We build delivery robots and lease them to food and parcel services in towns. We need a wheeled robot that drives itself on pavements and hands over its goods unattended.

1. Volume: 300 a year.
2. Carry 20 kg in at least 50 litres. A 420 mm square pizza box must lie flat. Goods stay dry, and hot or cold, on the way.
3. Run 8 hours on a charge. Packs must suit our 36 V chargers. One person changes a pack without tools, and the robot stays online meanwhile.
4. Drive at 6 km/h or more, and climb a 20% ramp fully loaded.
5. Climb a 50 mm kerb, dry or wet. Keep 80 mm of ground clearance. Turn round on a pavement 1.2 m wide.
6. Pass an 800 mm doorway. Length 1,000 mm at most, empty mass 70 kg at most.
7. Work in rain, puddles and road salt, and stand washing with a hose.
8. Passers-by can stop it with a device to IEC 60947-5-1 (22 mm mount). It then stops within 1.5 m on the level, and holds on the 20% ramp, even if power or software fails.
9. The cargo space stays locked on the way, against a 400 N pull. It opens by itself within 5 s, and presses no hand with more than 150 N.
10. Drivers must see it over a car's bonnet: a marker 1.0 m up or higher.
11. Our software needs this set: a lidar (102 mm across, four M5 on a 68 mm circle) with a clear view all round; six cameras with M18 bodies; two 54 mm radars; nine ultrasonic sensors for 19 mm holes; a sealed computer, 180 × 120 × 55 mm.

We have a machine shop, a sheet-metal shop, printers, a paint line and an assembly hall. Suppliers nearby cast, forge, extrude, mould plastics and rubber, form sheet, laminate, cut foam, wind springs, heat-treat, plate and make circuit boards.

## Design

## What the street asks

I expect about 76 kg empty, or 96 kg loaded, and size for 98 kg, which leaves room for a larger pack: 98 × 9.81 / 6 = 160 N a wheel on average.

- Ramp: 98 × 9.81 × 0.1961 = 189 N, with about 20 N of rolling drag.
- Kerb blow: five times the rest load, 800 N on one wheel.
- Locked lid: 400 N up at its rear edge.

## Getting over a wet kerb

A 210 mm wheel meets a 50 mm kerb at 58° from the vertical. At a grip of 0.4, the climbing wheel needs a push of 0.74 times its load. With six wheels that all bear alike, the front pair needs 2 × 160 × 0.743 = 238 N, and the other four give 4 × 160 × 0.4 = 256 N. Four wheels of this size would need 357 N and have 192 N.

| Choice | Taken | Also weighed | Why the other loses |
|---|---|---|---|
| Wheels | six, 210 mm | four, 210 mm | has far less push at a wet 50 mm kerb |
| Turning | skidding | steered corner wheels | at 45° a 210 × 60 wheel is 191 mm wide; the robot grows to about 783 mm |
| Frame | folded pan, also the dry bay | tube frame | needs a separate sealed box for battery and drives |
| Access | lid on top | rear door | a door 430 mm wide sweeps over the pavement |
| Lid drive | slotted links | plain links | 400 N on a 50 mm crank adds 200 N on a hand 100 mm from the hinge |
| Large shells | vacuum-formed sheet | hand-laid glass fibre | seven pieces each: 2,100 lay-ups a year |

## Springs at the front, rockers behind

Each front wheel hangs on a C-shaped leaf, 4 × 40 mm. Bending of its legs and curl gives 11.5 N/mm. A rubber buffer, 62 mm long and of 80 Shore A, meets it after 5° on a 140 mm lever, or 13 mm, and a hook on a padded catch stops it after 21 mm downward. Under an 800 N blow the rubber yields about 7 mm more. At this full bump of 20 mm the leaf carries 160 + 11.5 × 20 = 390 N. With the motor's 15 N m peak, that gives 780 MPa at the curl and 1,070 MPa between the root's clamp holes, for steel hardened to 50 HRC.

The middle and rear wheels share a flat leaf under a rocker, which swings 19.6° each way; a 50 mm kerb needs 10°. An 800 N blow would put 1,690 MPa into a single leaf at its row of clamp holes. A helper leaf 190 mm long brings this to 680 MPa, and carries 1,010 MPa itself. The motor's peak adds about 60 and 190 MPa. The leaves' fatigue and twist are still to be worked out.

The wheel's middle is 125 mm outside the pan's wall, so the blow is 100 N m. Through screw rows 36 mm apart that is 2.8 kN on a 3 mm wall. Aluminium posts behind the blocks spread it between floor and deck, nearly 150 mm apart, as about 670 N. That bends a post with 670 × 0.081 = 54 N m; on its 1,200 mm³ this is 45 MPa, and 95 MPa when a skid at a grip of 0.8 adds 640 × 0.17 = 109 N m to the blow. The sheet yields at about 190 MPa. The blocks' M8 screws get 16 N m, so that their heads don't sink into it.

A bogie that swings onto its stop presses a sill bracket with 800 × 145 / 163 = 710 N, 53 mm out. That is 38 N m on 420 mm³, or 90 MPa, so these are aluminium too.

## Wheels that drive, stop and hold

| Case, for one wheel | Needed | Available |
|---|---|---|
| Ramp | 209 × 0.105 / 6 = 3.7 N m | 5 N m rated |
| Turning on the spot, grip 0.8 | 8.8 N m on average | 15 N m peak |
| Dry 50 mm kerb, all six pulling alike | 7 N m | 15 N m peak |

Direct-drive hub motors do this without a reducer. At 202 rpm they give 8 km/h. Two 6203 bearings sit 40 mm apart with the tyre's middle between them. An 800 N blow in a skid at a grip of 0.8 loads one with 800 × 26 / 40 + 640 × 105 / 40 = 2.2 kN, inside its static rating of about 4.7 kN.

Each hub holds a spring-applied brake of 6.4 N m. Six give 6 × 6.4 / 0.105 = 366 N, 1.9 times the ramp's pull. The stop button cuts the main contactor, the motor bridges' enable and the brake coils without passing through a chip.

## The pan as frame and dry bay

The folded pan holds the pack low between the wheels. The drives are screwed to its walls. The deck and two floor hatches lie on 3 mm foam in a 2 mm gap, which spacer washers set. Cables leave by thirteen sealed sockets.

## A lid that shuts by its own weight

The tub is 430 mm wide at its floor and 300 mm high under the lid. Foam pads surround it, and its wall stands up behind the seal.

The lid should weigh about 3.5 kg: 3.5 × 9.81 × 0.325 = 11 N m. On the crank's 50 mm that is 223 N. The lid's damper adds about 200 × 21 / 50 = 84 N; the actuator is limited to 400 N. At 21 mm/s, 5 mm of free travel and the 84 mm stroke take 4.2 s.

The links have 60 mm slots. The rod draws the open lid down to about 52°, and from there only its weight shuts it: 18 N at the rear edge. The damper slows it. A self-locking claw rated at 1,500 N takes the 420 N that the pull puts on the striker.

## Eyes above the roof

The lidar stands on a mast, its window's middle 790 mm up. The roof hides the ground up to about 2.9 m behind the tail, which the cameras and ultrasonic sensors cover. The flag's 6 mm pole hides 1°.

## Materials and processes

| Pieces | Material | Process, and what it asks |
|---|---|---|
| Outer shells, lid liner, tub, rim | ASA | vacuum forming: draft, round corners, trimmed edges |
| Turret, pods, windows, covers, wheel caps | ASA | injection moulding: seats and flanges in one piece, even walls |
| Front panel, grilles | acrylic | laser; the panel bent hot |
| Pan, deck, bulkhead, hatches, lid bracket, posts, sill brackets | aluminium 5052-H32 | laser and folding: mostly 3 mm sheet, 3 mm bend radius; sill brackets 6 mm, bent to 9 mm |
| Hooks | mild steel S235 | laser and folding |
| Front leaves | 42CrMo4 | rolled soft, then hardened |
| Bogie and helper leaves | spring steel | laser-cut flat from hardened strip |
| Hub shells and covers | aluminium A356 | gravity die casting, 1,800 of each a year; seats turned |
| Blocks, rockers, clamps, forks | aluminium 6061-T6 | milling |
| Axles | 42CrMo4 | turning, grinding at the bearings |
| Tyres | natural rubber | press moulding |
| Pads, gaskets | foam | die cutting |
| Drawer rails | acetal | sawn and grooved |

Motors, brakes, bearings, actuator, damper, latch, packs and sensors are bought.

## Cables, assembly and service

Each motor lead, 5.5 mm, leaves through the axle's 8 mm bore to a plug on the pan. At the bogies it makes a slack arch for the swing.

The wheels are built on the bench. The pan gets its ends, blocks, springs and wheels, then drives and battery. Cargo shell, deck, tail frame and hatches follow, then the bulkhead with computer and mast, the tub, nose, lid, brow, turret and flag.

The battery drawer slides out at the rear behind a key lock, while a backup pack feeds the computer. The power board comes down with its hatch. With the turret off, six screws free the nose and bare the computer.

## Against the brief

1. Volume: the processes suit 300 a year; not costed.
2. Cargo: met; 458 × 443 × 300 mm on average is nearly 61 litres, and the box fits with 5 mm a side. Heat loss, and that the goods stay dry, to be tested.
3. Running time: to be tested. 1,008 Wh over 8 h is 126 W; electronics and brakes take about 85 W, which leaves driving for roughly two thirds of the time. Driving takes about 20 × 2.23 / 0.72 = 62 W, if the drives turn 72% of their power into motion. Driving all day would need (85 + 62) × 8 / 36 = 33 Ah, and a pack 6.6 × 5 / 28 = 1.2 kg heavier: does the buyer want that? Pack change without tools: met, as every spare pack comes in its own drawer, with a door and a lock keyed alike; to move a pack between drawers, four screws would have to come out. Staying online: met, 25.2 × 2.5 / 85 = 0.7 h on the backup pack. Chargers: the buyer must confirm their end voltage and plug.
4. Speed and ramp: met, 8 km/h and 3.7 of 5 N m.
5. Kerb: dry, to be tested; wet, missed by a steady push. The 8% to spare holds only if all wheels bear alike, but a pair at the edge bears more: the front pair about 480 N, so that it needs about 350 N of push and gets about 190 N. The rear pair falls short too. Larger wheels or grippier tyres must be worked out before release. Clearance: 88 mm standing, under the axle clamps. The front hatch's screws stand at 104 mm, and dip 1.04 times as far as the front wheels rise; buffers of 44 mm would let them down to about 73 mm. On those of 62 mm, a blow leaves the rubber (800 − 390) × 140 / 146 = 393 N. Its body yields 393 × 50 / (9.4 × 491) = 4.3 mm and its dome about 3.6 mm, so the wheels rise 20 mm in all, for 104 − 1.04 × 20 = 83 mm. Kerbs knock harder on this short travel, so the 80 mm and the 800 N blow are both to be tested at 0.4 m/s. Turning: the circle is 1.01 m, but on very grippy ground it may turn in an arc; to be tested.
6. Width: met, 652 mm over the wheel caps and about 710 mm with the pennant blown straight out. Length: met, about 895 mm. Mass: missed, about 76 kg. Steel posts and sill brackets would add another 2.5 kg; will the buyer accept the 6 kg that are left over the limit?
7. Water: to be tested by spraying and in puddles. Road salt: not shown; the blackened steel screws rust and need a zinc-flake coat.
8. Stop: 2.23² / (2 × 3.73) + 0.22 = 0.9 m, to be tested. Holding: met, and still 1.6 times with one brake out. Button: 22 mm; its maker must confirm IEC 60947-5-1.
9. Lock: the latch, striker, striker plate (210 × 21 / 26 = 170 of about 205 MPa) and tail frame (420 × 44 / 250 = 74 of 190 MPa) hold the pull; the lid's plastic and its glued seams are to be tested. Opening: met, 4.5 s with the latch. Hand force: missed near the hinge, as the lid's weight alone presses 11 / 0.074 = 150 N at 74 mm and more further in; that seam needs a finger guard. To be tested there, and at the turret, where the open lid leaves only about 11 mm. A watchdog on the power board backs the lid off when the rod asks 40 N more than usual: on the crank's full 65 mm, halfway up, that is 40 × 65 / 33 = 79 N at the lid's front edge, 33 mm from the hinge.
10. Marker: met; the whole pennant is above 1.05 m.
11. Sensors: all fitted; with the lid shut, the lidar's level view is clear but for the pole's 1°; does the buyer's software allow it?

Still open: kerbs must be taken slowly, at about 0.4 m/s; does that suit the buyer? A missed kerb at full speed would bend the front leaves; they must be stronger, or the software must prevent it. Going down kerbs much over 100 mm, the suspension covers strike, as their feet are 102 mm up; do the routes have any? A strong wind can keep the lid from shutting; it needs a pull-down that keeps within 150 N.

## Still too heavy

The model that follows has the 1,008 Wh pack, not the larger one, and is about 6 kg over the limit. Release waits for the tests, sums and changes named above, with the wet kerb, the clearance over kerbs and the hand force near the hinge and at the turret among them, and for the buyer's answers on mass, driving time and the other points asked.

design.py (build123d, millimetres) builds the pieces and their assembly, and ends with product, the parts list, where each made piece names the folder of its shop programs. Its other words: bodies: what moves as one, the first standing still; joins: how the copies of a body hold; joints: a tree, each at 0 in the pose drawn; stops: copies that meet at the end of a range; loops: pins that close a linkage; rolls: how it runs on the floor; springs: their two ends; cables: drawn only; order: each copy with the way it comes from, and how far; show: about six seconds of the product at work; along: threaded on before the wire is fixed; carries: the load of its use; yearly: how many are made in a year; spec: the ratings, loads, sizes and flows of such a product; drives: what moves each axis; tools: tool points with their payload. Part 1 of 5:

FILE: design.py
"""Six-wheeled sidewalk delivery robot. The nose points to -x, and x = 0 is the middle axle."""
import math
from functools import cache

from build123d import *


# Running gear
SIDES = (-1, 1)
WHEEL_D, TYRE_W, WHEEL_Y = 210, 60, 265  # WHEEL_Y: inner face of the tyres
AXLE_PITCH = 290
AXLE_Z = WHEEL_D / 2
PIVOT_X, PIVOT_Z = AXLE_PITCH / 2, 185
FRONT_SAG = 4

# Hub motor, along the axle from the tyre's inner face
RIM_R, RIM_TOP_R, FLANGE_R, RIM_FROM, RIM_TO, HUB_FACE = 81, 82, 86, 6, 54, 58
RING_D, RING_FROM, RING_TO, MAGNETS, MAGNET_T, RING_T = 140, 15, 41, 30, 3, 4
WEB_FROM, WEB_TO, DISH_R, BOSS_R, BOSS_TOP = 49, 53, 60, 26, 56
BEARING_BORE, BEARING_D, BEARING_W, BEARING_SPLIT, BEARING_SEAT = 17, 40, 12, 24.4, 39.985  # 6203, in M7 seats
INNER_BEARING, OUTER_BEARING, WAVE_GAP = -2, 38, 0.8
SEAL_D, SEAL_W, COVER_FROM, COVER_BOSS = 30, 7, 2, -10  # shaft seal 17 x 30 x 7
SPIGOT_R, SPIGOT_BORE_R, SPIGOT_TO, GROOVE_R, GROOVE_FROM, GROOVE_W, CORD = 69.97, 66.5, 13, 68.4, 8, 2.8, 2
RIM_SCREWS, RIM_SCREW_R, RIM_TAP = 8, 75.5, 12
CAP_R, CAP_TOP, CAP_WALL, CAP_PILOT_R = 54, 61, 2, 26.8
AXLE_D, AXLE_END, AXLE_TIP, AXLE_BORE, AXLE_BORE_TO, AXLE_FLAT = 16.99, -59, 49.5, 8, 24, 7  # g6: the standing inner rings slide on
COLLAR_D, SEAT_D, SEAT_FROM = 24, 20.05, 26
KEY_W, KEY_L, KEY_DEPTH, KEY_TOP = 6, 10, 3.5, 12.8  # DIN 6885 A
LEAD_SLOT_W, LEAD_SLOT = 8, (15.5, 21)
STATOR_D, STATOR_BORE, STATOR_FROM, STATOR_TO, TEETH, END_TURN = 124.6, 76, 17, 40, 27, 5
CARRIER_D, CARRIER_BORE, CARRIER_HUB_R, CARRIER_RIM_R, CARRIER_FLANGE_R, CARRIER_RECESS_R = 75.96, 20, 18, 29, 41.5, 13.5
CARRIER_FROM, CARRIER_WEB, CARRIER_TO, LEAD_CHANNEL = 11.5, 20, 37.5, 18
CLOCK_D, CLOCK_L, CLOCK_DEPTH, CLOCK_AT = 3, 8, 6, 22  # the dowel that clocks the stator
BRAKE_D, BRAKE_L, BRAKE_SCREW_R, BRAKE_SQUARE, BRAKE_SQUARE_TO = 71, 21.5, 24, 46.7, 46
DISC_D, DISC_SQUARE, DISC_T, DISC_FROM, DISC_PLAY, BRAKE_TORQUE = 66, 47.8, 2.5, (38.8, 43), 0.1, 6.4  # two discs, four friction faces; N m
HALL_R, HALL_SPAN, HALL_PLUG, HALL_HOLES, HALL_TAP, BOARD_T = (27, 65), 72, (0, 34), [(-14, 31), (14, 31)], 6, 1.6
TREAD_R, TREAD_SLOTS, TREAD_SLOT_W, TREAD_DEPTH, TYRE_STRETCH = 14, 24, 3, 2.5, 2.5

# Springs and clamps
LEAF_T, LEAF_W, LEAF_Y, HELPER_L = 4, 40, 212, 190
LEAF_Z = AXLE_Z + AXLE_FLAT
CURL_X, CURL_R, ROOT_X = -150, 32, -180
CURL_Z = LEAF_Z + LEAF_T + CURL_R
ROOT_Z = CURL_Z + CURL_R + LEAF_T
CLAMP_L, CLAMP_PITCH, NUT_PLATE_T, CLAMP_PLATE_T = 50, (34, 24), 8, 4
DOWEL_D, DOWEL_L, DOWEL_OUT, DOWEL_HOLE, DOWEL_SLOT, BLOCK_DOWEL_Z = 4, 16, 7.5, 4.1, 5, 170
SADDLE_DROP, SADDLE_GAP, SADDLE_BORE, COUNTERBORE = 17, 0.3, 17.05, (11, 6)
BLOCK_W, BLOCK_FOOT, BLOCK_TOP, BLOCK_T, BLOCK_PITCH, BLOCK_ROWS, BLOCK_TAP = 64, 140, 201, 40, 44, (152, 188), 22
PIN_D, PIN_SHANK, PIN_SHANK_L, PIN_L, PIN_GROOVE = 19.95, 18.04, 38, 47, (19, 44.7, 1.3)  # groove for DIN 471 20
BUSH = (20, 23, 16.5, 30, 1.5)  # bore, outside, length, flange, flange thickness
ROCKER_TOP, ROCKER_EAR, ROCKER_EYE, ROCKER_EYE_D, ROCKER_TAP = 37, 9, -38, 20, 16
DOUBLER_W, DOUBLER_LEG, DOUBLER_Z, DOUBLER_PITCH = 80, 28, (120, 261), 40
SILL_X, SILL_L, SILL_T, SILL_REACH, SILL_DROP = (-296, -18, 308), 70, 6, 70, 42
SILL_WALL_HOLES, SILL_SHELL_HOLES, BUFFER_Y = [(-20, -28), (20, -28)], [(-22, 28), (22, 28)], 226
BUFFER_D, BUFFER_STUD, FRONT_BUFFER, BOGIE_BUFFER = 25, 6, 62, 18  # the front ones keep the front hatch 80 above the ground at full bump
HOOK_T, HOOK_W, HOOK_RISE, CATCH_DROP, HOOK_REACH, REBOUND_PAD = 6, 38, 55, 40, 65, (20, 36, 5)

# Suspension covers
COWL_R, COWL_Y, COWL_WALL, COWL_DEPTH, COWL_FOOT, COWL_EDGE, COWL_SCREW, ARCH_R = 50, 261, 2.5, 21, 102, 5, 29, 53
BOGIE_COWL = [(48, 9), (105, -28), (105, COWL_FOOT - PIVOT_Z)]
FRONT_COWL = [(48, -14), (31, -59), (21, COWL_FOOT - PIVOT_Z), (-99, COWL_FOOT - PIVOT_Z), (-99, -17), (-47, 15)]
FRONT_COWL_SCREW_Z = 193
BOGIE_SKIRT, FRONT_SKIRT, NOTCH_LEAN = -58, -52, 4  # where the walls end, from the pivots' height

# Pan and frame
SHEET, BEND_R, THIN = 3, 3, 2
OUT_R = SHEET + BEND_R
PAN_Y, FLOOR_Z, PAN_TOP, DECK_Z = 170, 112, 272, 274
PAN_NOSE, PAN_TAIL, PAN_CHIN, FLOOR_X, TAIL_SLOPE = -348, 411, 150, (-324, 306), 41
LEDGE_Y, LEDGE_SCREW_Y, END_SCREW_PITCH, WELD_GAP, EDGE_BREAK = 140, 151, 110, 0.2, 0.3
BELLY_AT, BELLY_SIZE, BELLY_LAP, BELLY_GAP, BELLY_GASKET_T = (110, 0), (320, 180), 17, 2, 3
PORT_X, PORT_Z = (-110, 80, 210), 150  # the motors' sockets
BREATHER_AT, BREATHER_D, DRAIN_AT, DRAIN_STEM, DRAIN_HOLES = (-45, 140), 25, (0, -28), 4, (6.5, 3)
DECK_SCREW_X, DECK_GASKET_T, WASHER_HOLE = (-305, -255, -95, 15, 255), 3, 10.5
BULKHEAD_X, BULKHEAD_Y, BULKHEAD_TOP, BULKHEAD_FOOT = -134, 243, 520, -212
BULKHEAD_WINDOW_Y, BULKHEAD_WINDOWS = (135, 200), ((325, 372), (438, 490))
RIM_Z, RIM_TAB_Y, RIM_TAB_X, TAIL_TAB_X = 528, 80, -108, 426
RIM_SCREWS_AT = [(-118, -60), (-118, 60), (434, -62), (434, 62)]
TAIL_FRAME_X, TAIL_FRAME_Y, TAIL_FOOT, TAIL_SCREW_X, TAIL_NOTCH = 454, 90, (325, 395), (337, 369), (32, 489)
CHEEK_Y, CHEEK_FLANGE, CHEEK_FOOT, CHEEK_X, CHEEK_SCREW_Y, CHEEK_SCREW_Z = 50, 90, 425, (-335, -243), 74, (445, 500)
BROW_SCREW_ANGLE, BROW_TAB_L, BROW_WASHER = 17, 28, 2
BRACKET_Z, BRACKET_H, BRACKET_LEG, BRACKET_FOOT, BRACKET_HOLE = 405, 50, 36, 72, 59

# Battery drawer; its slope sizes are measured up the pan's tail
PACK_X, PACK_W, PACK_H, PACK_SCREWS = (-62, 318), 220, 54, [(x, y) for x in (-30, 280) for y in (-80, 80)]
DRAWER_Z, DRAWER_Y, DRAWER_TAB = 128, 120, 74
HANDLE_AT, HANDLE_PITCH, HANDLE_D, HANDLE_RISE = 56, 140, 10, 35
RAIL_X, RAIL_Y, RAIL_H, RAIL_PLAY, RAIL_SCREW_X, RAIL_SCREW_Y, RAIL_TAP = (-70, 302), (112, 134), 25, 0.25, (-34, 116, 266), 127, 14
FLARE_L, FLARE = 20, 5
HATCH, HATCH_Y, DOOR, DOOR_Y, LOCK_AT, LOCK_D, CAM_RAMP = (16, 124), 123, (5, 135), 135, 95, 19, (10, 3)
GASKET_W, GASKET_FREE, GASKET_T = 8, 10, 7.5

# Electrics
DRIVER_X, DRIVER_Z, DRIVER_SIZE, DRIVER_HOLES = (-85, 30, 260), 232, (100, 62), (91, 53)
DRIVER_FEED, DRIVER_PHASES, DRIVER_HALL, DRIVER_BRAKE = (25, -24.5), (-8, -24.5), (-45, 0), (-34, -25)
POWER_AT, POWER_SIZE, POWER_HOLES, STANDOFF_L = (-225, -75), (140, 110), (130, 100), 8
TRAY_SIZE = (POWER_SIZE[0] + 8, POWER_SIZE[1] + 8)
DRIVE_PLUG_X, DRIVE_PLUG_Y = (-24, 5, 34), 47
POWER_PLUGS = {"pack": (58, 31), "contactor": (58, 10), "coil": (62, -10), "stop": (62, -24), "latch": (57, -38), "backup": (-49, 47), "converter": (-62, 28), "computer": (-62, 2),
               "actuator": (-62, -24), "sonar": (-47, -33), "lamps": (-46, -48)}
CONTACTOR_AT, CONTACTOR_SIZE = (-105, -85), (50, 46, 46)
CONVERTER_AT, CONVERTER_SIZE = (-275, 60), (74, 74, 32)
BACKUP_AT, BACKUP_SIZE, STRAP_W, STRAP_PITCH = (-180, 70), (70, 76, 40), 30, 108
DECK_PORTS = {"actuator": (-96, 16), "latch": (-96, -16), "stop": (-228, 20), "converter": (CONVERTER_AT[0] + 32, CONVERTER_AT[1]), "computer": (-304, -30), "sonar": (-304, -60), "lamps": (-304, -90)}
PORT_D, PORT_L, PORT_BACK, PORT_SEAL_T = 16, 17, 12, 1  # M16 x 1.5 panel sockets
PLUG_FROM, PLUG_TOP, PLUG_ELBOW, PLUG_TAIL = 9, 38, 26, 16  # their plugs, from the socket's flange
SOCKET_AT, SOCKET_SIZE = (-82, 0), (32, 64, 56)
COMPUTER_Z, COMPUTER_SIZE, COMPUTER_HOLES, COMPUTER_EAR_T = 355, (180, 120, 55), (194, 80), 3
DISPLAY_X, DISPLAY_Z, DISPLAY_SIZE, DISPLAY_SCREW_Z = -372, 445, (240, 90, 14), (440, 475)
SPEAKER_AT, ANTENNA_AT, SHELF_Z, PUCK_W, PUCK_PITCH = (-300, 480), (-166, -172), 590, 50, 36
UNIT_PITCH = 30
CLIP_X, CLIP_Z = (-20, 160, 330), 340

WALL, GAP = 3, 3
HALF_W = 255
NOSE_X, SEAM_X, TAIL_X = -418, -132, 472
SILL_Z, WAIST_Z, LID_Z, ROOF_Z = 203, 531, 547, 633
KNEE_X, KNEE_R, HOOD_SLOPE, CROWN_R = -190, 270, 21, 2800
EDGE_R, SILL_R, TAIL_R, FACE_R, CHEEK_R, DRAFT = 36, 30, 100, 700, 60, 1.2
LID_HALF_W, LID_TAIL = 256, 469
SCOOP_X, SCOOP_TOP, SCOOP_DEPTH, SCOOP_LEAN, SCOOP_RAMP = (-68, 360), 286, 5, 18, 14  # the scoop runs out downward
SLANT_X, SLANT, HOOD_SEAM_X = -235, 18.5, -249
WINDOW_Z, WINDOW_R, WINDOW_LAP, EYE_AT = 440, 28, 10, (-166, 516)
STRIP_AT, STRIP_SIZE, STRIP_LAP, STRIP_SONARS = (-244, 262), (192, 36), 8, (-62, 62)
PANEL_Z, PANEL_Y, PANEL_R, PANEL_LAP = (292, 497), 165, 32, 9
NOSE_LEAN = 2  # the nose draws off its tool at this angle
FLOOR_OPENING, FLOOR_CORNER, MAST_NOTCH = (-354, 417, 173), 11, (-342, -236, 58)
FRONT_SONARS, FRONT_EYE = [(-125, 325), (125, 325), (125, 370)], (0, 345)
REAR_SONARS, REAR_EYE, TAIL_LAMPS, LAMP_D = [(-130, 276), (130, 276)], (0, 420), [(-125, 470), (125, 470)], 25
SONAR_D, CAMERA_D = 19, 18
TUB_X, TUB_Y, TUB_R, TUB_FLOOR, TUB_FLOOR_R, TUB_DRAFT = (-61, 410), 228, 25, 285, 10, 3
TUB_TOP, COLLAR_FOOT, BOND = 557, 517, 0.1  # the wall stands on past the rim, up into the lid
LINER_X, LINER_GAP = (-73, 419), 9  # the lid's hollow clears that wall; it needs more room in front, where it swings rearward
FOAM_T, PAD_SIZE, PAD_X, WALL_PAD_Z, SIDE_PAD_L, END_PAD_L = 12, (390, 280), 135, (300, 515), 415, 345
LID_PAD_SIZE, LID_PAD_Y, MIDDLE_PAD_W = (420, 85), 157, 140
BUNG_D, RELEASE_AT = 19, (22, 468)  # plugged holes to the nose's screws and the latch's key release
CEILING_Z, LINER_DRAFT, LINER_R, LINER_NOTCH, SEAL_WIDTH = 588, 8, 12, (-90, 150), 12
STOP_X, STOP_HOLE, STOP_NOTCH, STOP_HEAD = 136, 22.3, (3.2, 11.35), 66  # IEC 60947-5-1 22 mm mount with its key notch
STOP_ACCESS = 44  # for a socket spanner on the button's nut

# Turret
LIDAR_X, LIDAR_D, LIDAR_Z, LIDAR_WINDOW, LIDAR_TOP = -290, 102, 736, (758, 822), 835
PLATE_L, PLATE_T, PLATE_SCREW_X, PLATE_HOLE, LIDAR_SCREW_R, LIDAR_DOWEL_R = 90, 12, 36, 30, 34, 36
TOWER = [*[(545 + 28 * k, -371 + 0.9 * k, -197 - 2 * k, 79 - 1.35 * k, 34) for k in range(6)],
         (710, -365, -211, 70.5, 36), (732, -362, -217, 68, 40), (749, -355, -226, 62, 47), (758, -346, -234, 56, 53)]  # z, front, back, half width, corner
SHOULDER, SHOULDER_Y, SHOULDER_R = [(-360, 550), (-312, 690, 85), (-183, 712, 55), (-178, 550)], 100, 14
POD_AT, POD_D, POD_Y, POD_L, POD_R, POD_WALL, POD_RING = (-221, 655), 72, 160, 22, 6, 2.5, 54
PLINTH_X, PLINTH_H, PLINTH_R, PLINTH_EDGE = (-376, -248), 22, 16, 4
GRILLE_AT, GRILLE_SIZE, GRILLE_SLOTS = (-314, 128), (108, 38), 5
TURRET_SCREWS, TURRET_SCREW_Z, SPACER_L = (-14, 14), 713, 12
TURRET_GAP = 1.5  # over the hood; it drains the vents
TURRET_EYES = (655, 690)
TURRET_BLEND = WALL / 2  # in the inside corners between its walls
RADAR_D, RADAR_T, RADAR_PITCH = 54, 12, 42

# Lid hinge, drive and latch
HINGE_X, HINGE_Z, LID_SWING, LID_STOP, LID_STOP_AT = -160, 618, 80, 83, (28, -77)  # LID_STOP_AT: the stop pin from the hinge, 82 away
ARM_Y, ARM_W, ARM_FOOT, ARM_BAR, ARM_X, ARM_NECK, TAIL_TIP = 108.5, 16, 556, 28, (-122, -78), 29, 9
ARM_HEEL = (-184, 570)  # it clears the actuator's eye when the lid is open
WEB_X, WEB_WINDOW_Y, RIB_TOP, RIB_FROM = (-50, 385), 62, 622, -55
BRIDGE_W, BRIDGE_SPAN, BRIDGE_FOOT, BRIDGE_H = 40, 52, 16, 33.7
CRANK_X, CRANK_Z, ROD_X, PRONG, FORK_GAP = -110, 576, -104, 6, 4.5
LINK_L, LINK_W, LINK_T, LINK_SLOT, LINK_SPACER, OVER_TRAVEL = 80, 16, 4, 60, 14, 5
DAMPER_Z, DAMPER_D, DAMPER_L, DAMPER_ROD_D, DAMPER_EYE, DAMPER_NECK, DAMPER_STROKE = 356, 15, 142, 6, (10.1, 18, 10), 22, 100  # DAMPER_EYE: bore, outside, width
DAMPER_SCREWS, SLEEVE = [(-124, DAMPER_Z - 11), (-124, DAMPER_Z + 11)], (10, 10.5, 13, 3)  # the eyes' sleeve nuts: diameter, length, flats, head
FORK_Y = ARM_Y + 2
FORK_FOOT, FORK_SLOT_Z, FORK_SCREW_Z, FORK_TAP = 470, 522, (482, 508), 14
LID_PIN_D, LID_PIN_HEAD, LID_PIN_GROOVE = 7.95, (13, 2), (6, 0.75, 2)  # groove for DIN 6799 6
LID_BUSH = (8, 10, 4, 15, 1)
WEB_SCREWS = [(x, y) for x in (-30, 165, 365) for y in (-80, 80)]
ACTUATOR_SCREWS = [(ROD_X, 60), (ROD_X, 122)]
STRIKER_X, STRIKER_Z, STRIKER_Y, STRIKER_D, STRIKER_R, STRIKER_TOP = 436, 514, 21, 6, 9, 560
STRIKER_PLATE, STRIKER_PITCH, STRIKER_NUT_HOLE, STRIKER_SHIFT, STRIKER_PLAY = (24, 104), 84, 18, 3, 3  # it is set fore and aft by STRIKER_SHIFT, and the latch takes it STRIKER_PLAY off
CLAW_AT, CLAW_SWING, LATCH_FRONT, LATCH_SCREW_Z = (STRIKER_X - 1, 497), 40, 426, (463, 482)

# Flag
POLE_FOOT, POLE_LEAN, POLE_L, POLE_D = (-12, 270, 455), 9, 750, 6
SOCKET_L, SOCKET_D, FLAG_SCREWS = 62, 18, [(-40, 488), (8, 488)]
PENNANT_HOIST, PENNANT_FLY, PENNANT_RISE, PENNANT_TURN = 140, 112, 36, 62

TAP_DRILL = {3: 2.5, 4: 3.3, 5: 4.2, 6: 5, 8: 6.8}
CLEAR = {3: 3.4, 4: 4.5, 5: 5.5, 6: 6.6, 8: 9}
CLINCH = {4: (5.4, 7.9), 5: (6.4, 8.7)}
STANDOFF_D, PORT_PLAY, DOWEL_FIT, TAP_RUNOUT = 4.2, 0.2, 0.02, 3
X, Y, Z = Vector(1, 0, 0), Vector(0, 1, 0), Vector(0, 0, 1)


def sin(a): return math.sin(math.radians(a))
def cos(a): return math.cos(math.radians(a))
def tan(a): return math.tan(math.radians(a))


def facing(origin, normal, x_dir=None):
    """The plane at origin that looks along normal."""
    normal = Vector(normal).normalized()
    x_dir = Vector(x_dir) if x_dir is not None else Y if abs(normal.X) > 0.7 else X
    return Plane(origin, x_dir - normal * x_dir.dot(normal), normal)


def outboard(side, x, y, z):
    """A plane on one side of the robot: its z looks outward and its y up."""
    return Plane((x, side * y, z), (-side, 0, 0), (0, side, 0))


def xz(y):
    """Sketch coordinates x and z at that y; it looks toward -y."""
    return Plane.XZ.offset(-y)


def grid(a, b, at=(0, 0)):
    return [(at[0] + i * a / 2, at[1] + j * b / 2) for i, j in ((-1, -1), (1, -1), (1, 1), (-1, 1))]


def pair(pitch, at=(0, 0)):
    return [(at[0], at[1] + side * pitch / 2) for side in SIDES]


def circle_of(r, count, start=0):
    return [(r * cos(start + 360 * k / count), r * sin(start + 360 * k / count)) for k in range(count)]


def slab(x0, x1, y0, y1, z0, z1):
    return Solid.make_box(abs(x1 - x0), abs(y1 - y0), abs(z1 - z0), Plane((min(x0, x1), min(y0, y1), min(z0, z1))))


def rod(d, start, way, length):
    return Solid.make_cylinder(d / 2, length, facing(start, way))


def outline(points, plane=Plane.XY, radius=0):
    """A face through points (u, v) or (u, v, corner radius)."""
    face = Face(Wire.make_polygon([(p[0], p[1], 0) for p in points]))
    for p in points:
        if r := (p[2] if len(p) > 2 else radius):
            face = face.fillet_2d(r, [face.vertices().sort_by_distance((p[0], p[1], 0))[0]])
    return plane.location * (face if face.normal_at().Z > 0 else -face)


def rounded(u0, u1, v0, v1, r, plane=Plane.XY):
    return outline([(u0, v0), (u1, v0), (u1, v1), (u0, v1)], plane, r)


def turned(points, mode=Mode.ADD):
    """Revolves a half section (r, z) about z."""
    revolve(outline(points, Plane.XZ), Axis.Z, mode=mode)


def drill(plane, points, d, depth):
    """Holes into the plane, from 1 above it."""
    add([rod(d, plane.from_local_coords((*p, 1)), -plane.z_dir, depth + 1) for p in points], mode=Mode.SUBTRACT)


def tap(plane, points, size, depth):
    """Blind tapped holes, with the tap drill's run-out."""
    drill(plane, points, size, depth)
    drill(plane, points, TAP_DRILL[size], depth + TAP_RUNOUT)


def dowel_holes(plane, points):
    """Blind holes, reamed for a press fit."""
    depth = DOWEL_L - DOWEL_OUT
    drill(plane, points, DOWEL_D - DOWEL_FIT, depth + 1.5)
    drill(plane, points, DOWEL_D - 0.3, depth + 2.7)


def hole_and_slot(plane, points, d, depth):
    """For two dowels in a row along the plane's x: the first sits in a hole, and the second in a slot that takes up their pitch."""
    drill(plane, points[:1], d, depth)
    with BuildSketch(plane) as slot:
        with Locations(points[1]):
            SlotOverall(DOWEL_SLOT, d)
    extrude(slot.sketch, -depth, mode=Mode.SUBTRACT)


def strip(plane, points, width, t=SHEET, r=BEND_R):
    """Folded strip: one face runs through points, the metal lies to their left, and width is (from, to) along the plane's normal."""
    ways = [(Vector(*b) - Vector(*a)).normalized() for a, b in zip(points, points[1:])]
    near, far = [], []
    for k, p in enumerate(points):
        a, b = ways[max(k - 1, 0)], ways[min(k, len(ways) - 1)]
        turn, q = a.cross(b).Z, Vector(*p) + Z.cross(a + b) * (t / (1 + a.dot(b)))
        radii = (0, 0) if abs(turn) < 1e-9 else (r + t, r) if turn > 0 else (r, r + t)
        near.append((*p, radii[0]))
        far.append((q.X, q.Y, radii[1]))
    return Solid.extrude(outline(near + far[::-1], plane.offset(width[0])), plane.z_dir * (width[1] - width[0]))


def elbow(centre, start, end, length, t=SHEET, r=BEND_R):
    """A square bend about a line through centre, from the radius start to the radius end; length is (from, to) along start x end."""
    centre, start, axis = Vector(centre), Vector(start), Vector(start).cross(Vector(end))
    corners = [centre + start * a + axis * b for a, b in ((r, length[0]), (r + t, length[0]), (r + t, length[1]), (r, length[1]))]
    return Solid.revolve(Face(Wire.make_polygon(corners)), 90, Axis(centre, axis))


# ---------------------------------------------------------------- wheel

HUB_INSIDE = [(RING_D / 2 - RING_T, RING_TO), (RING_D / 2 - RING_T - 0.5, WEB_FROM, 2), (BOSS_R + 0.7, WEB_FROM, 2), (BOSS_R, OUTER_BEARING)]
HUB_OUTSIDE = [(DISH_R + 2, HUB_FACE), (DISH_R, WEB_TO, 1), (BOSS_R, WEB_TO, 1), (BOSS_R - 2, BOSS_TOP, 1), (0, BOSS_TOP)]
POCKET_R, POCKET_TO = 16, OUTER_BEARING + BEARING_W + 1.5


def boss_flats():
    """Four cast flats on the bearing's boss, which turn the brake's discs."""
    r, rise = BRAKE_SQUARE / 2, BRAKE_SQUARE_TO - OUTER_BEARING
    side = outline([(r - tan(2), OUTER_BEARING - 1), (BOSS_R + 3, OUTER_BEARING - 1), (BOSS_R + 3, BRAKE_SQUARE_TO), (r + rise * tan(2), BRAKE_SQUARE_TO)], xz(-BOSS_R))
    return [Solid.extrude(side, Y * 2 * BOSS_R).rotate(Axis.Z, 90 * k) for k in range(4)]


@cache
def make_hub_shell():
    seat, bore = BEARING_SEAT / 2, RING_D / 2
    with BuildPart() as shell:
        turned([(0, POCKET_TO), (POCKET_R, POCKET_TO), (POCKET_R, OUTER_BEARING + BEARING_W), (seat, OUTER_BEARING + BEARING_W), (seat, OUTER_BEARING + 0.5), (seat + 0.5, OUTER_BEARING),
                *HUB_INSIDE[::-1], (bore, RING_TO), (bore, RIM_FROM + 1.5), (bore + 0.5, RIM_FROM), (RIM_R, RIM_FROM), (RIM_TOP_R, RIM_TO, 1), (FLANGE_R, RIM_TO),
                (FLANGE_R, HUB_FACE - 1), (FLANGE_R - 1, HUB_FACE), *HUB_OUTSIDE])
        add(boss_flats(), mode=Mode.SUBTRACT)
        tap(facing((0, 0, RIM_FROM), -Z), circle_of(RIM_SCREW_R, RIM_SCREWS), 4, RIM_TAP)
    return shell.part


COVER_INSIDE = [(SPIGOT_BORE_R + 0.5, SPIGOT_TO), (SPIGOT_BORE_R, RIM_FROM, 1), (BOSS_R, RIM_FROM, 1), (BOSS_R - 0.3, INNER_BEARING + BEARING_W)]
COVER_OUTSIDE = [(SEAL_D / 2 + 5, COVER_BOSS), (BOSS_R, COVER_BOSS + 6, 2), (BOSS_R + 0.5, COVER_FROM, 2)]


@cache
def make_hub_cover():
    seat, top = BEARING_SEAT / 2, INNER_BEARING + BEARING_W
    with BuildPart() as cover:
        turned([(SEAL_D / 2, COVER_BOSS + 0.5), (SEAL_D / 2 + 0.5, COVER_BOSS), *COVER_OUTSIDE, (FLANGE_R, COVER_FROM), (FLANGE_R, RIM_FROM), (SPIGOT_R, RIM_FROM),
                (SPIGOT_R, GROOVE_FROM), (GROOVE_R, GROOVE_FROM), (GROOVE_R, GROOVE_FROM + GROOVE_W), (SPIGOT_R, GROOVE_FROM + GROOVE_W), (SPIGOT_R, SPIGOT_TO - 0.5), (SPIGOT_R - 0.5, SPIGOT_TO),
                *COVER_INSIDE, (seat + 0.5, top), (seat, top - 0.5), (seat, INNER_BEARING), (SEAL_D / 2, INNER_BEARING)])
        drill(Plane.XY.offset(RIM_FROM), circle_of(RIM_SCREW_R, RIM_SCREWS), CLEAR[4], RIM_FROM)
    return cover.part


NOTCH = (LEAF_Y - WHEEL_Y - 0.2, LEAF_Y + LEAF_W - WHEEL_Y + 0.2)
KEY_Z, COLLAR_FROM = (SEAT_FROM + OUTER_BEARING) / 2, INNER_BEARING + BEARING_W + WAVE_GAP
AXLE_STEPS = [(AXLE_D / 2 - 0.5, AXLE_END), (AXLE_D / 2, AXLE_END + 1.5), (AXLE_D / 2, COLLAR_FROM), (COLLAR_D / 2, COLLAR_FROM),
              (COLLAR_D / 2, SEAT_FROM), (SEAT_D / 2, SEAT_FROM), (SEAT_D / 2, OUTER_BEARING - 0.3), (SEAT_D / 2 - 0.3, OUTER_BEARING),
              (AXLE_D / 2, OUTER_BEARING), (AXLE_D / 2, AXLE_TIP - 0.5), (AXLE_D / 2 - 0.5, AXLE_TIP)]


@cache
def make_axle():
    with BuildPart() as axle:
        turned([(AXLE_BORE / 2, AXLE_END), *AXLE_STEPS, (0, AXLE_TIP), (0, AXLE_BORE_TO + AXLE_BORE / 2 * tan(20)), (AXLE_BORE / 2, AXLE_BORE_TO)])
        add(slab(-COLLAR_D, COLLAR_D, AXLE_FLAT, COLLAR_D, *NOTCH), mode=Mode.SUBTRACT)  # the leaf lies in this flat and takes the motor's torque
        with BuildSketch(xz(COLLAR_D)):
            SlotCenterPoint((0, sum(LEAD_SLOT) / 2), (0, LEAD_SLOT[1]), LEAD_SLOT_W)
        extrude(amount=COLLAR_D, mode=Mode.SUBTRACT)
        with BuildSketch(xz(COLLAR_D)):
            with Locations((0, KEY_Z)):
                SlotOverall(KEY_L, KEY_W, rotation=90)
        extrude(amount=COLLAR_D - CARRIER_BORE / 2 + KEY_DEPTH, mode=Mode.SUBTRACT)
    return axle.part


BRAKE_HOLES, BRAKE_SEAT_R, CHANNEL_TO = circle_of(BRAKE_SCREW_R, 3, 30), BRAKE_D / 2 + 0.05, SEAT_FROM + 0.5
CLOCK_PLANE = facing((CARRIER_D / 2, 0, CLOCK_AT), X)


@cache
def make_stator_carrier():
    """A cup: the stator stops on its flange, the Hall board is screwed to that flange's back, and the brake sits inside."""
    r, bore = CARRIER_D / 2, CARRIER_BORE / 2
    with BuildPart() as carrier:
        turned([(CARRIER_RECESS_R, CARRIER_WEB), (CARRIER_RIM_R, CARRIER_WEB), (CARRIER_RIM_R, CARRIER_FROM), (CARRIER_FLANGE_R, CARRIER_FROM), (CARRIER_FLANGE_R, STATOR_FROM), (r, STATOR_FROM),
                (r, CARRIER_TO - 0.5), (r - 0.5, CARRIER_TO), (BRAKE_SEAT_R + 0.5, CARRIER_TO), (BRAKE_SEAT_R, CARRIER_TO - 0.5), (BRAKE_SEAT_R, SEAT_FROM), (CARRIER_HUB_R, SEAT_FROM),
                (CARRIER_HUB_R, CARRIER_TO), (bore, CARRIER_TO), (bore, SEAT_FROM + 0.5), (bore + 0.5, SEAT_FROM), (CARRIER_RECESS_R, SEAT_FROM)])
        add(slab(-KEY_W / 2, KEY_W / 2, 0, KEY_TOP, CARRIER_WEB, CARRIER_TO), mode=Mode.SUBTRACT)
        add(slab(-LEAD_CHANNEL / 2, LEAD_CHANNEL / 2, 0, STATOR_D, 0, CHANNEL_TO), mode=Mode.SUBTRACT)  # for the Hall board's plug and the leads
        drill(Plane.XY.offset(SEAT_FROM), BRAKE_HOLES, CLEAR[4], SEAT_FROM - CARRIER_WEB)
        tap(facing((0, 0, CARRIER_FROM), -Z, -X), HALL_HOLES, 3, HALL_TAP)
        drill(CLOCK_PLANE, [(0, 0)], CLOCK_D - DOWEL_FIT, CLOCK_DEPTH + 1.5)
    return carrier.part


@cache
def make_tyre():
    r, seat = WHEEL_D / 2, RIM_R - TYRE_STRETCH
    with BuildPart() as tyre:
        turned([(seat, RIM_FROM), (FLANGE_R + 0.3, RIM_FROM), (FLANGE_R + 1.5, 0, 2), (r, 0, TREAD_R), (r, TYRE_W, TREAD_R), (FLANGE_R + 1.5, TYRE_W, 2), (FLANGE_R + 0.3, RIM_TO), (seat, RIM_TO)])
        for start, z in ((0, TYRE_W / 6), (180 / TREAD_SLOTS, TYRE_W * 5 / 6)):
            with Locations((0, 0, z)), PolarLocations(r, TREAD_SLOTS, start):
                Box(2 * TREAD_DEPTH, TREAD_SLOT_W, TYRE_W / 2, mode=Mode.SUBTRACT)  # shoulder sipes
    return tyre.part


CAP_H = CAP_TOP - WEB_TO


@cache
def make_wheel_cap():
    """Bonded on, so that no hole enters the motor; its inner ring centres it on the hub's boss."""
    with BuildPart() as cap:
        turned([(CAP_R - CAP_WALL, 0), (CAP_R, 0), (CAP_R - 0.3, CAP_H - 1, 3), (CAP_R - 14, CAP_H, 40), (0, CAP_H), (0, CAP_H - CAP_WALL),
                (CAP_R - 14.1, CAP_H - CAP_WALL, 38), (CAP_R - 0.2 - CAP_WALL, CAP_H - 0.85 - CAP_WALL, 1)])
        turned([(CAP_PILOT_R, 0), (CAP_PILOT_R + 1, 0), (CAP_PILOT_R + 1.15, CAP_H - 1), (CAP_PILOT_R - 0.15, CAP_H - 1)])
    return cap.part


@cache
def make_hall_board():
    with BuildPart() as board:
        with BuildSketch():
            Circle(HALL_R[1])
            Circle(HALL_R[0], mode=Mode.SUBTRACT)
            Polygon((0, 0), (100 * tan(HALL_SPAN / 2), 100), (-100 * tan(HALL_SPAN / 2), 100), align=None, mode=Mode.INTERSECT)
            with Locations(*HALL_HOLES):
                Circle(1.6, mode=Mode.SUBTRACT)
        extrude(amount=BOARD_T)
    return board.part


# ---------------------------------------------------------------- suspension

CLAMP_HOLES = grid(*CLAMP_PITCH)
CLAMP_DOWELS = [(side * CLAMP_PITCH[0] / 2, 0) for side in SIDES]  # they set each wheel's toe


def along_leaf(pattern, *places):
    return [(x + u, v) for x in places for u, v in pattern]


@cache
def make_front_leaf():
    """About the middle of its curl."""
    foot, root, far = -AXLE_PITCH - CURL_X, ROOT_X - CURL_X, CURL_R + LEAF_T
    with BuildPart() as leaf:
        with BuildSketch(Plane.XZ):
            Circle(far)
            Circle(CURL_R, mode=Mode.SUBTRACT)
            split(bisect_by=Plane.YZ)
            with Locations((0, -far)):
                Rectangle(CLAMP_L / 2 - foot, LEAF_T, align=(Align.MAX, Align.MIN))
            with Locations((0, CURL_R)):
                Rectangle(CLAMP_L / 2 - root, LEAF_T, align=(Align.MAX, Align.MIN))
        extrude(amount=LEAF_W / 2, both=True)
        for x, z in ((foot, -CURL_R), (root, far)):
            drill(Plane.XY.offset(z), along_leaf(CLAMP_HOLES, x), CLEAR[6], LEAF_T)
            drill(Plane.XY.offset(z), along_leaf(CLAMP_DOWELS, x), DOWEL_HOLE, LEAF_T)
    return leaf.part


def flat_plate(length, width, t, corner, *holes):
    """holes: (points, diameter) for each size."""
    with BuildPart() as plate:
        with BuildSketch():
            RectangleRounded(length, width, corner)
            for points, d in holes:
                with Locations(*points):
                    Circle(d / 2, mode=Mode.SUBTRACT)
        extrude(amount=t)
    return plate.part


def flat_leaf(length, corner, *clamps):
    with BuildPart() as leaf:
        add(flat_plate(length, LEAF_W, LEAF_T, corner, (along_leaf(CLAMP_HOLES, *clamps), CLEAR[6])))
        for x in clamps:
            hole_and_slot(Plane.XY.offset(LEAF_T), along_leaf(CLAMP_DOWELS, x), DOWEL_HOLE, LEAF_T)
    return leaf.part


@cache
def make_bogie_leaf():
    return flat_leaf(AXLE_PITCH + CLAMP_L, 4, -PIVOT_X, 0, PIVOT_X)


@cache
def make_helper_leaf():
    """Lies on the bogie leaf, and takes over half of a kerb's blow off its root."""
    return flat_leaf(HELPER_L, 12, 0)


@cache
def make_nut_plate():
    return flat_plate(CLAMP_L, LEAF_W, NUT_PLATE_T, 4, (CLAMP_HOLES, 6), (CLAMP_DOWELS, DOWEL_D + 0.2))


def hooked_plate(rise):
    """A nut plate that lies on its leaf at z = 0, and runs on toward +x as a raised tongue."""
    upright = CLAMP_L / 2 + 2 * HOOK_T
    with BuildPart() as plate:
        add(strip(Plane.XZ, [(-CLAMP_L / 2, 0), (upright, 0), (upright, rise - HOOK_T), (HOOK_REACH, rise - HOOK_T)], (-HOOK_W / 2, HOOK_W / 2), HOOK_T, HOOK_T))
        drill(Plane.XY.offset(HOOK_T), CLAMP_HOLES, 6, HOOK_T)
        drill(Plane.XY.offset(HOOK_T), CLAMP_DOWELS, DOWEL_D + 0.2, HOOK_T)
    return plate.part


@cache
def make_rebound_hook():
    """On the front axle's clamp, inside the leaf's C. A kerb swings the wheel back and down until this tongue lands on the catch."""
    return hooked_plate(HOOK_RISE)


@cache
def make_rebound_catch():
    """Under the leaf's root, the other way up; its tongue carries the rubber pad."""
    return hooked_plate(CATCH_DROP)


@cache
def make_clamp_plate():
    return flat_plate(CLAMP_L, LEAF_W, CLAMP_PLATE_T, 4, (CLAMP_HOLES, CLEAR[6]))


SADDLE_TOP = AXLE_FLAT - SADDLE_GAP


@cache
def make_axle_clamp():
    """The axle lies along y. The top stays short of the leaf, so that the screws squeeze the axle's flat against it."""
    with BuildPart() as clamp:
        add(slab(-CLAMP_L / 2, CLAMP_L / 2, -LEAF_W / 2, LEAF_W / 2, -SADDLE_DROP, SADDLE_TOP))
        drill(xz(-LEAF_W / 2), [(0, 0)], SADDLE_BORE, LEAF_W)
        under = facing((0, 0, -SADDLE_DROP), -Z)
        drill(under, CLAMP_HOLES, CLEAR[6], SADDLE_DROP + AXLE_FLAT)
        drill(under, CLAMP_HOLES, *COUNTERBORE)
        drill(under, CLAMP_DOWELS, DOWEL_D - DOWEL_FIT, SADDLE_DROP + AXLE_FLAT)
    return clamp.part


# The blocks stand on the pan's wall at z = 0, with y up from the pivots' height.
BLOCK_HOLES = [(u, z - PIVOT_Z) for u in (-BLOCK_PITCH / 2, BLOCK_PITCH / 2) for z in BLOCK_ROWS]
BLOCK_DOWELS = [(side * BLOCK_PITCH / 2, BLOCK_DOWEL_Z - PIVOT_Z) for side in SIDES]
BLOCK_REACH, LEAF_MIDDLE = LEAF_Y + LEAF_W - PAN_Y, LEAF_Y + LEAF_W / 2 - PAN_Y
COWL_TAP, BLOCK_FILLET = 10, 5


def spring_block_section():
    foot, top, under = BLOCK_FOOT - PIVOT_Z, BLOCK_TOP - PIVOT_Z, ROOT_Z - PIVOT_Z
    return outline([(foot, 0), (top, 0), (top, BLOCK_REACH), (under, BLOCK_REACH), (under, BLOCK_T - BLOCK_FILLET, BLOCK_FILLET), (foot, BLOCK_T - BLOCK_FILLET)], Plane.YZ)


@cache
def make_spring_block():
    top, under = BLOCK_TOP - PIVOT_Z, ROOT_Z - PIVOT_Z
    with BuildPart() as block:
        extrude(spring_block_section(), BLOCK_W / 2, both=True)
        tap(facing((0, 0, 0), -Z, -X), BLOCK_HOLES, 8, BLOCK_TAP)
        dowel_holes(facing((0, 0, 0), -Z, -X), BLOCK_DOWELS)
        above = facing((0, top, LEAF_MIDDLE), Y)
        drill(above, CLAMP_HOLES, CLEAR[6], top - under)
        drill(above, CLAMP_HOLES, *COUNTERBORE)
        drill(above, CLAMP_DOWELS, DOWEL_D - DOWEL_FIT, top - under)
        tap(Plane.XY.offset(BLOCK_REACH), [(0, FRONT_COWL_SCREW_Z - PIVOT_Z)], 4, COWL_TAP)
    return block.part


PIVOT_BORE, PIVOT_BLOCK_TOP = 18, 20


@cache
def make_pivot_block():
    with BuildPart() as block:
        extrude(rounded(-BLOCK_W / 2, BLOCK_W / 2, BLOCK_FOOT - PIVOT_Z, PIVOT_BLOCK_TOP, 8), BLOCK_T)
        turned([(0, 0), (PIVOT_BORE / 2, 0), (PIVOT_BORE / 2, BLOCK_T - 0.5), (PIVOT_BORE / 2 + 0.5, BLOCK_T), (0, BLOCK_T)], Mode.SUBTRACT)
        tap(facing((0, 0, 0), -Z, -X), BLOCK_HOLES, 8, BLOCK_TAP)
        dowel_holes(facing((0, 0, 0), -Z, -X), BLOCK_DOWELS)
    return block.part


@cache
def make_pivot_pin():
    """Its shoulder, at z = 0, stops on the pivot block."""
    d, at, width = PIN_GROOVE
    with BuildPart() as pin:
        turned([(0, -PIN_SHANK_L), (PIN_SHANK / 2 - 0.5, -PIN_SHANK_L), (PIN_SHANK / 2, 1.5 - PIN_SHANK_L), (PIN_SHANK / 2, 0), (PIN_D / 2, 0), (PIN_D / 2, at),
                (d / 2, at), (d / 2, at + width), (PIN_D / 2, at + width), (PIN_D / 2, PIN_L + 0.5), (PIN_D / 2 - 0.5, PIN_L + 1), (0, PIN_L + 1)])
    return pin.part


ROCKER_FOOT = LEAF_Z + 2 * LEAF_T - PIVOT_Z
ROCKER_OUTLINE = [(-CLAMP_L / 2, ROCKER_FOOT), (CLAMP_L / 2, ROCKER_FOOT), (CLAMP_L / 2, 5, 20), (ROCKER_EAR, ROCKER_TOP, 8), (-ROCKER_EAR, ROCKER_TOP, 8), (-CLAMP_L / 2, 5, 20)]


@cache
def make_rocker():
    bore = BUSH[1] / 2
    with BuildPart() as rocker:
        extrude(outline(ROCKER_OUTLINE), LEAF_W)
        turned([(0, 0), (bore + 0.5, 0), (bore, 0.5), (bore, LEAF_W - 0.5), (bore + 0.5, LEAF_W), (0, LEAF_W)], Mode.SUBTRACT)
        drill(Plane.XY.offset(LEAF_W), [(0, ROCKER_EYE)], ROCKER_EYE_D, LEAF_W)
        tap(Plane.XY.offset(LEAF_W), [(0, COWL_SCREW)], 4, COWL_TAP)
        tap(facing((0, ROCKER_FOOT, LEAF_W / 2), -Y), CLAMP_HOLES, 6, ROCKER_TAP)
        dowel_holes(facing((0, ROCKER_FOOT, LEAF_W / 2), -Y), CLAMP_DOWELS)
    return rocker.part


COWL_SEAT = LEAF_Y + LEAF_W - COWL_Y
COWL_SINK, MOULD_DRAFT = -COWL_SEAT - COWL_WALL, 1.5
BOGIE_COWL_OUTLINE = (*BOGIE_COWL, *[(-u, v) for u, v in BOGIE_COWL[::-1]])
FRONT_COWL_SCREW = (ROOT_X + PIVOT_X, FRONT_COWL_SCREW_Z - PIVOT_Z)


def cone(d, start, length, taper=MOULD_DRAFT):
    """A drafted pin that narrows from d at start, down along z."""
    return Solid.make_cone(d / 2, d / 2 - length * tan(taper), length, facing(start, -Z))


def cowl_body(points, inset=0):
    """A suspension cover's outside about its pivot, with its face at z = 0; with an inset, the room in it."""
    with BuildPart() as body:
        with BuildSketch(Plane.XY.offset(-COWL_DEPTH)) as face:
            Circle(COWL_R)
            add(outline(points))
            fillet(face.vertices().filter_by(lambda v: v.Y < COWL_R / 2 and abs(v.Y) > 1), 8)
            if inset:
                offset(amount=-inset)
        extrude(amount=COWL_DEPTH - inset)
        draft(body.faces().filter_by(lambda f: abs(f.normal_at().Z) < 0.01), Plane.XY.offset(-COWL_DEPTH), MOULD_DRAFT)
        fillet(body.edges().group_by(Axis.Z)[-1], COWL_EDGE - inset)
    return body.part


def screw_well(screw):
    return cone(9, (*screw, 0), COWL_SINK, 3)


def leaf_opening(skirt):
    """A cover's wall stands only above skirt, so that the leaf passes."""
    return Solid.extrude(outline([(-COWL_EDGE - 1, skirt), (-COWL_DEPTH, skirt + 3), (-COWL_DEPTH, -200), (-COWL_EDGE - 1, -200)], Plane.ZY.offset(-200)), -X * 400)


def block_notch():
    """It clocks a front cover on its spring block."""
    top = BLOCK_TOP - PIVOT_Z + 0.2
    return Solid.extrude(outline([(COWL_SEAT, top), (-COWL_DEPTH, top + (COWL_DEPTH + COWL_SEAT) * tan(NOTCH_LEAN)), (-COWL_DEPTH, -200), (COWL_SEAT, -200)], Plane.ZY), -X * 200)


def cowl(points, screw, skirt):
    with BuildPart() as cover:
        add(cowl_body(points))
        add(cowl_body(points, COWL_WALL), mode=Mode.SUBTRACT)
        add(leaf_opening(skirt), mode=Mode.SUBTRACT)
        add(cone(13.4, (*screw, -1), -COWL_SEAT - 1, 3))
        add(screw_well(screw), mode=Mode.SUBTRACT)
        drill(Plane.XY, [screw], CLEAR[4], COWL_DEPTH)
    return cover.part


@cache
def make_bogie_cover():
    with BuildPart() as cover:
        add(cowl(BOGIE_COWL_OUTLINE, (0, COWL_SCREW), BOGIE_SKIRT))
        add(cone(ROCKER_EYE_D, (0, ROCKER_EYE, -1), 13, 1))  # hollow peg in the rocker's eye
        add(cone(ROCKER_EYE_D - 4, (0, ROCKER_EYE, -COWL_WALL), 13, -1), mode=Mode.SUBTRACT)
    return cover.part


@cache
def make_left_spring_cover():
    with BuildPart() as cover:
        add(cowl(FRONT_COWL, FRONT_COWL_SCREW, FRONT_SKIRT))
        add(block_notch(), mode=Mode.SUBTRACT)
    return cover.part


@cache
def make_right_spring_cover():
    with BuildPart() as cover:
        add(make_left_spring_cover())
        mirror(about=Plane.YZ, mode=Mode.REPLACE)
    return cover.part


DOUBLER_TOP = PAN_TOP - SHEET - PIVOT_Z
DOUBLER_NUTS = [(side * DOUBLER_PITCH / 2, PAN_Y - SHEET - LEDGE_SCREW_Y) for side in SIDES]

@cache
def make_doubler():
    """A post inside the wall, which leads a block's moment to floor and deck: its foot bears beside the floor's bend, and two of the deck's screws go into its tab."""
    w, tab, bend = DOUBLER_W / 2, DOUBLER_W / 2 - OUT_R - 1, DOUBLER_TOP - OUT_R
    with BuildPart() as doubler:
        add(strip(Plane.XZ, [(-w, DOUBLER_LEG), (-w, 0), (w, 0), (w, DOUBLER_LEG)], (PIVOT_Z - DOUBLER_Z[1], PIVOT_Z - DOUBLER_Z[0])))
        add(slab(-tab, tab, 0, bend, 0, SHEET))
        add(elbow((0, bend, OUT_R), -Z, Y, (-tab, tab)))
        add(slab(-tab, tab, DOUBLER_TOP - SHEET, DOUBLER_TOP, OUT_R, PAN_Y - SHEET - LEDGE_Y))
        drill(Plane.XY.offset(SHEET), BLOCK_HOLES, CLEAR[8], SHEET)
        drill(Plane.XY.offset(SHEET), BLOCK_DOWELS, DOWEL_D + 1, SHEET)
        drill(xz(DOUBLER_TOP - SHEET), DOUBLER_NUTS, CLINCH[5][0], SHEET)
    return doubler.part


@cache
def make_sill_bracket():
    """Carries the shell on top, at y = 0, and a bump stop underneath."""
    with BuildPart() as bracket:
        add(strip(Plane.YZ, [(-SILL_DROP, 0), (0, 0), (0, SILL_REACH)], (-SILL_L / 2, SILL_L / 2), SILL_T, 1.5 * SILL_T))
        fillet(bracket.edges().filter_by(Axis.Y).group_by(Axis.Z)[-1], 8)
        drill(Plane.XY.offset(SILL_T), SILL_WALL_HOLES, 6, SILL_T)
        drill(xz(-SILL_T), SILL_SHELL_HOLES, CLEAR[5], SILL_T)
        drill(xz(-SILL_T), [(0, BUFFER_Y - PAN_Y)], 6, SILL_T)
    return bracket.part


# ---------------------------------------------------------------- pan and frame

PAN_KNEE = FLOOR_Z + (PAN_TAIL - FLOOR_X[1]) * tan(TAIL_SLOPE)
CHIN_SLOPE, LEDGE_W = math.degrees(math.atan2(PAN_CHIN - FLOOR_Z, FLOOR_X[0] - PAN_NOSE)), PAN_Y - LEDGE_Y
SLOPE = Plane((FLOOR_X[1], 0, FLOOR_Z), (cos(TAIL_SLOPE), 0, sin(TAIL_SLOPE)), (sin(TAIL_SLOPE), 0, -cos(TAIL_SLOPE)))
FLOOR_TOP, DECK_TOP = FLOOR_Z + SHEET, DECK_Z + SHEET
BULKHEAD_HOLES, BOGIE_HOLES = [[(x + u, side * LEDGE_SCREW_Y) for u, _ in DOUBLER_NUTS for side in SIDES] for x in (ROOT_X, PIVOT_X)]
DECK_HOLES, TAIL_HOLES = [[(x, side * LEDGE_SCREW_Y) for x in row for side in SIDES] for row in (DECK_SCREW_X, TAIL_SCREW_X)]
NOSE_END_HOLES, TAIL_END_HOLES = [pair(END_SCREW_PITCH, (x, 0)) for x in (PAN_NOSE + PAN_Y - LEDGE_SCREW_Y, PAN_TAIL - PAN_Y + LEDGE_SCREW_Y)]
LEDGE_HOLES = BULKHEAD_HOLES + BOGIE_HOLES + DECK_HOLES + TAIL_HOLES + NOSE_END_HOLES + TAIL_END_HOLES
DOOR_SCREWS = pair(HANDLE_PITCH, (HANDLE_AT, 0))
UNIT_HOLES = [p for at in (CONTACTOR_AT, CONVERTER_AT, SOCKET_AT) for p in pair(UNIT_PITCH, at)]
RAIL_HOLES = [(x, side * RAIL_SCREW_Y) for x in RAIL_SCREW_X for side in SIDES]
STRAP_HOLES = pair(STRAP_PITCH, BACKUP_AT)
BELLY_Z = FLOOR_Z - BELLY_GAP - SHEET
POWER_Z = BELLY_Z + STANDOFF_L
OPENINGS = ((POWER_AT, TRAY_SIZE), (BELLY_AT, BELLY_SIZE))  # in the floor: under the power board, and to reach the wheel controllers


def round_opening(size, centre=(0, 0), lap=0, z=0):
    """An opening in the floor, or with a lap its plate."""
    u, v = size[0] / 2 + lap, size[1] / 2 + lap
    return rounded(centre[0] - u, centre[0] + u, centre[1] - v, centre[1] + v, max(4, lap / 2), Plane.XY.offset(z))


def plate_holes(size, centre=(0, 0)):
    """Screws round an opening, 115 apart at most."""
    length, width = size[0] + BELLY_LAP, size[1] + BELLY_LAP
    spans = math.ceil(length / 115)
    holes = [(length * (k / spans - 0.5), side * width / 2) for k in range(spans + 1) for side in SIDES] + [(side * length / 2, 0) for side in SIDES]
    return [(centre[0] + u, centre[1] + v) for u, v in holes]


def on_chin(z):
    return FLOOR_X[0] - (z - FLOOR_Z) / tan(CHIN_SLOPE)


def on_slope(z):
    return FLOOR_X[1] + (z - FLOOR_Z) / tan(TAIL_SLOPE)


@cache
def pan_channel():
    """A folded channel; with its nose and tail welded in, the closed bay of the battery and the drives."""
    low, high, flat = FLOOR_Z + OUT_R, PAN_TOP - OUT_R, PAN_Y - OUT_R
    front, back = on_chin(FLOOR_TOP) - 1, on_slope(FLOOR_TOP) + 1
    wall = [(front, low), (back, low), (on_slope(low + 4), low + 4), (PAN_TAIL, PAN_KNEE), (PAN_TAIL, high), (PAN_NOSE, high), (PAN_NOSE, PAN_CHIN), (on_chin(low + 4), low + 4)]
    mitred = [(PAN_NOSE + OUT_R + WELD_GAP, flat), (PAN_TAIL - OUT_R - WELD_GAP, flat), (PAN_TAIL - LEDGE_W - WELD_GAP, LEDGE_Y), (PAN_NOSE + LEDGE_W + WELD_GAP, LEDGE_Y)]
    with BuildPart() as pan:
        add(slab(front, back, -flat, flat, FLOOR_Z, FLOOR_TOP))
        for side in SIDES:
            add(elbow((0, side * flat, low), -Z, Y * side, sorted((side * front, side * back))))
            extrude(outline(wall, xz(side * PAN_Y)), SHEET, dir=-Y * side)
            add(elbow((0, side * flat, high), Y * side, Z, sorted((side * PAN_NOSE, side * PAN_TAIL))))
            extrude(outline([(x, side * y) for x, y in mitred], Plane.XY.offset(PAN_TOP)), SHEET, dir=-Z)
        walls = xz(-PAN_Y)
        drill(walls, [(x + u, SILL_Z + v) for x in SILL_X for u, v in SILL_WALL_HOLES], CLEAR[6], 2 * PAN_Y)
        drill(walls, [(x + u, PIVOT_Z + v) for x in (ROOT_X, PIVOT_X) for u, v in BLOCK_HOLES], CLEAR[8], 2 * PAN_Y)
        for x in (ROOT_X, PIVOT_X):
            hole_and_slot(walls, [(x + u, PIVOT_Z + v) for u, v in BLOCK_DOWELS], DOWEL_HOLE, 2 * PAN_Y)
        drill(walls, [(x, PORT_Z) for x in PORT_X], PORT_D + PORT_PLAY, 2 * PAN_Y)
        drill(walls, [BREATHER_AT], BREATHER_D + PORT_PLAY, 2 * PAN_Y)
        drill(walls, [p for x in DRIVER_X for p in grid(*DRIVER_HOLES, (x, DRIVER_Z))], STANDOFF_D, 2 * PAN_Y)
        drill(Plane.XY.offset(PAN_TOP), DECK_HOLES + TAIL_HOLES, CLINCH[5][0], SHEET)
        drill(Plane.XY.offset(PAN_TOP), BULKHEAD_HOLES + BOGIE_HOLES, CLEAR[5], SHEET)
        floor = Plane.XY.offset(FLOOR_TOP)
        drill(floor, UNIT_HOLES + RAIL_HOLES, CLEAR[5], SHEET)
        drill(floor, STRAP_HOLES, CLEAR[4], SHEET)
        for centre, size in OPENINGS:
            extrude(round_opening(size, centre, 0, FLOOR_Z), SHEET, mode=Mode.SUBTRACT)
            drill(floor, plate_holes(size, centre), CLINCH[5][0], SHEET)
    return pan.part


@cache
def make_pan():
    """The cut edges of its ends and of its floor's openings are broken with a brush."""
    with BuildPart() as pan:
        add(pan_channel())
        floors, walls = (pan.faces().filter_by(axis).sort_by(SortBy.AREA)[-count:] for axis, count in ((Axis.Z, 2), (Axis.Y, 4)))
        ends = [e for face in floors + walls for e in face.outer_wire().edges().filter_by(Axis.X, reverse=True)]
        openings = [e for face in floors for wire in face.inner_wires() if len(wire.edges()) > 1 for e in wire.edges()]
        chamfer(ends + openings, EDGE_BREAK)
    return pan.part


def pan_end(x, knee, foot, holes):
    """Stands on the floor between the walls; its top flange is mitred to their ledges, so that the deck's gasket lies on a flat frame all round."""
    # Seal-welded in a jig along floor, walls and mitres, with the corners' reliefs filled and the top dressed flush; the beads are not drawn
    inward, half, flat = math.copysign(1, -x), PAN_Y - SHEET - WELD_GAP, PAN_Y - OUT_R - WELD_GAP
    profile = [(x + inward * LEDGE_W, PAN_TOP), (x, PAN_TOP), (x, knee), (foot, FLOOR_TOP)]
    rise = Vector(x - foot, 0, knee - FLOOR_TOP).normalized()
    slope = Plane((foot, 0, FLOOR_TOP), rise, rise.cross(Y))
    with BuildPart() as end:
        add(strip(Plane.XZ, profile[::int(inward)], (-half, half)))
        for side in SIDES:
            add(slab(x, x + inward * LEDGE_W, side * (flat - 1), side * PAN_Y, PAN_TOP - OUT_R - 2, PAN_TOP), mode=Mode.SUBTRACT)
            mitre = [(x + inward * OUT_R, side * flat), (x + inward * LEDGE_W, side * flat), (x + inward * LEDGE_W, side * (LEDGE_Y - WELD_GAP))]
            extrude(outline(mitre, Plane.XY.offset(PAN_TOP)), SHEET, dir=-Z, mode=Mode.SUBTRACT)
            extrude(outline([(0, side * flat), (0, side * half), (BEND_R / rise.Z, side * half)], slope), SHEET, both=True, mode=Mode.SUBTRACT)  # clears the floor's bends
        drill(Plane.XY.offset(PAN_TOP), holes, CLINCH[5][0], SHEET)
    return end.part


@cache
def make_pan_nose():
    return pan_end(PAN_NOSE, PAN_CHIN, on_chin(FLOOR_TOP), NOSE_END_HOLES)


@cache
def make_pan_tail():
    """The seat of the battery's door."""
    with BuildPart() as tail:
        add(pan_end(PAN_TAIL, PAN_KNEE, on_slope(FLOOR_TOP), TAIL_END_HOLES))
        extrude(rounded(*HATCH, -HATCH_Y, HATCH_Y, 3, SLOPE), -SHEET, mode=Mode.SUBTRACT)
    return tail.part
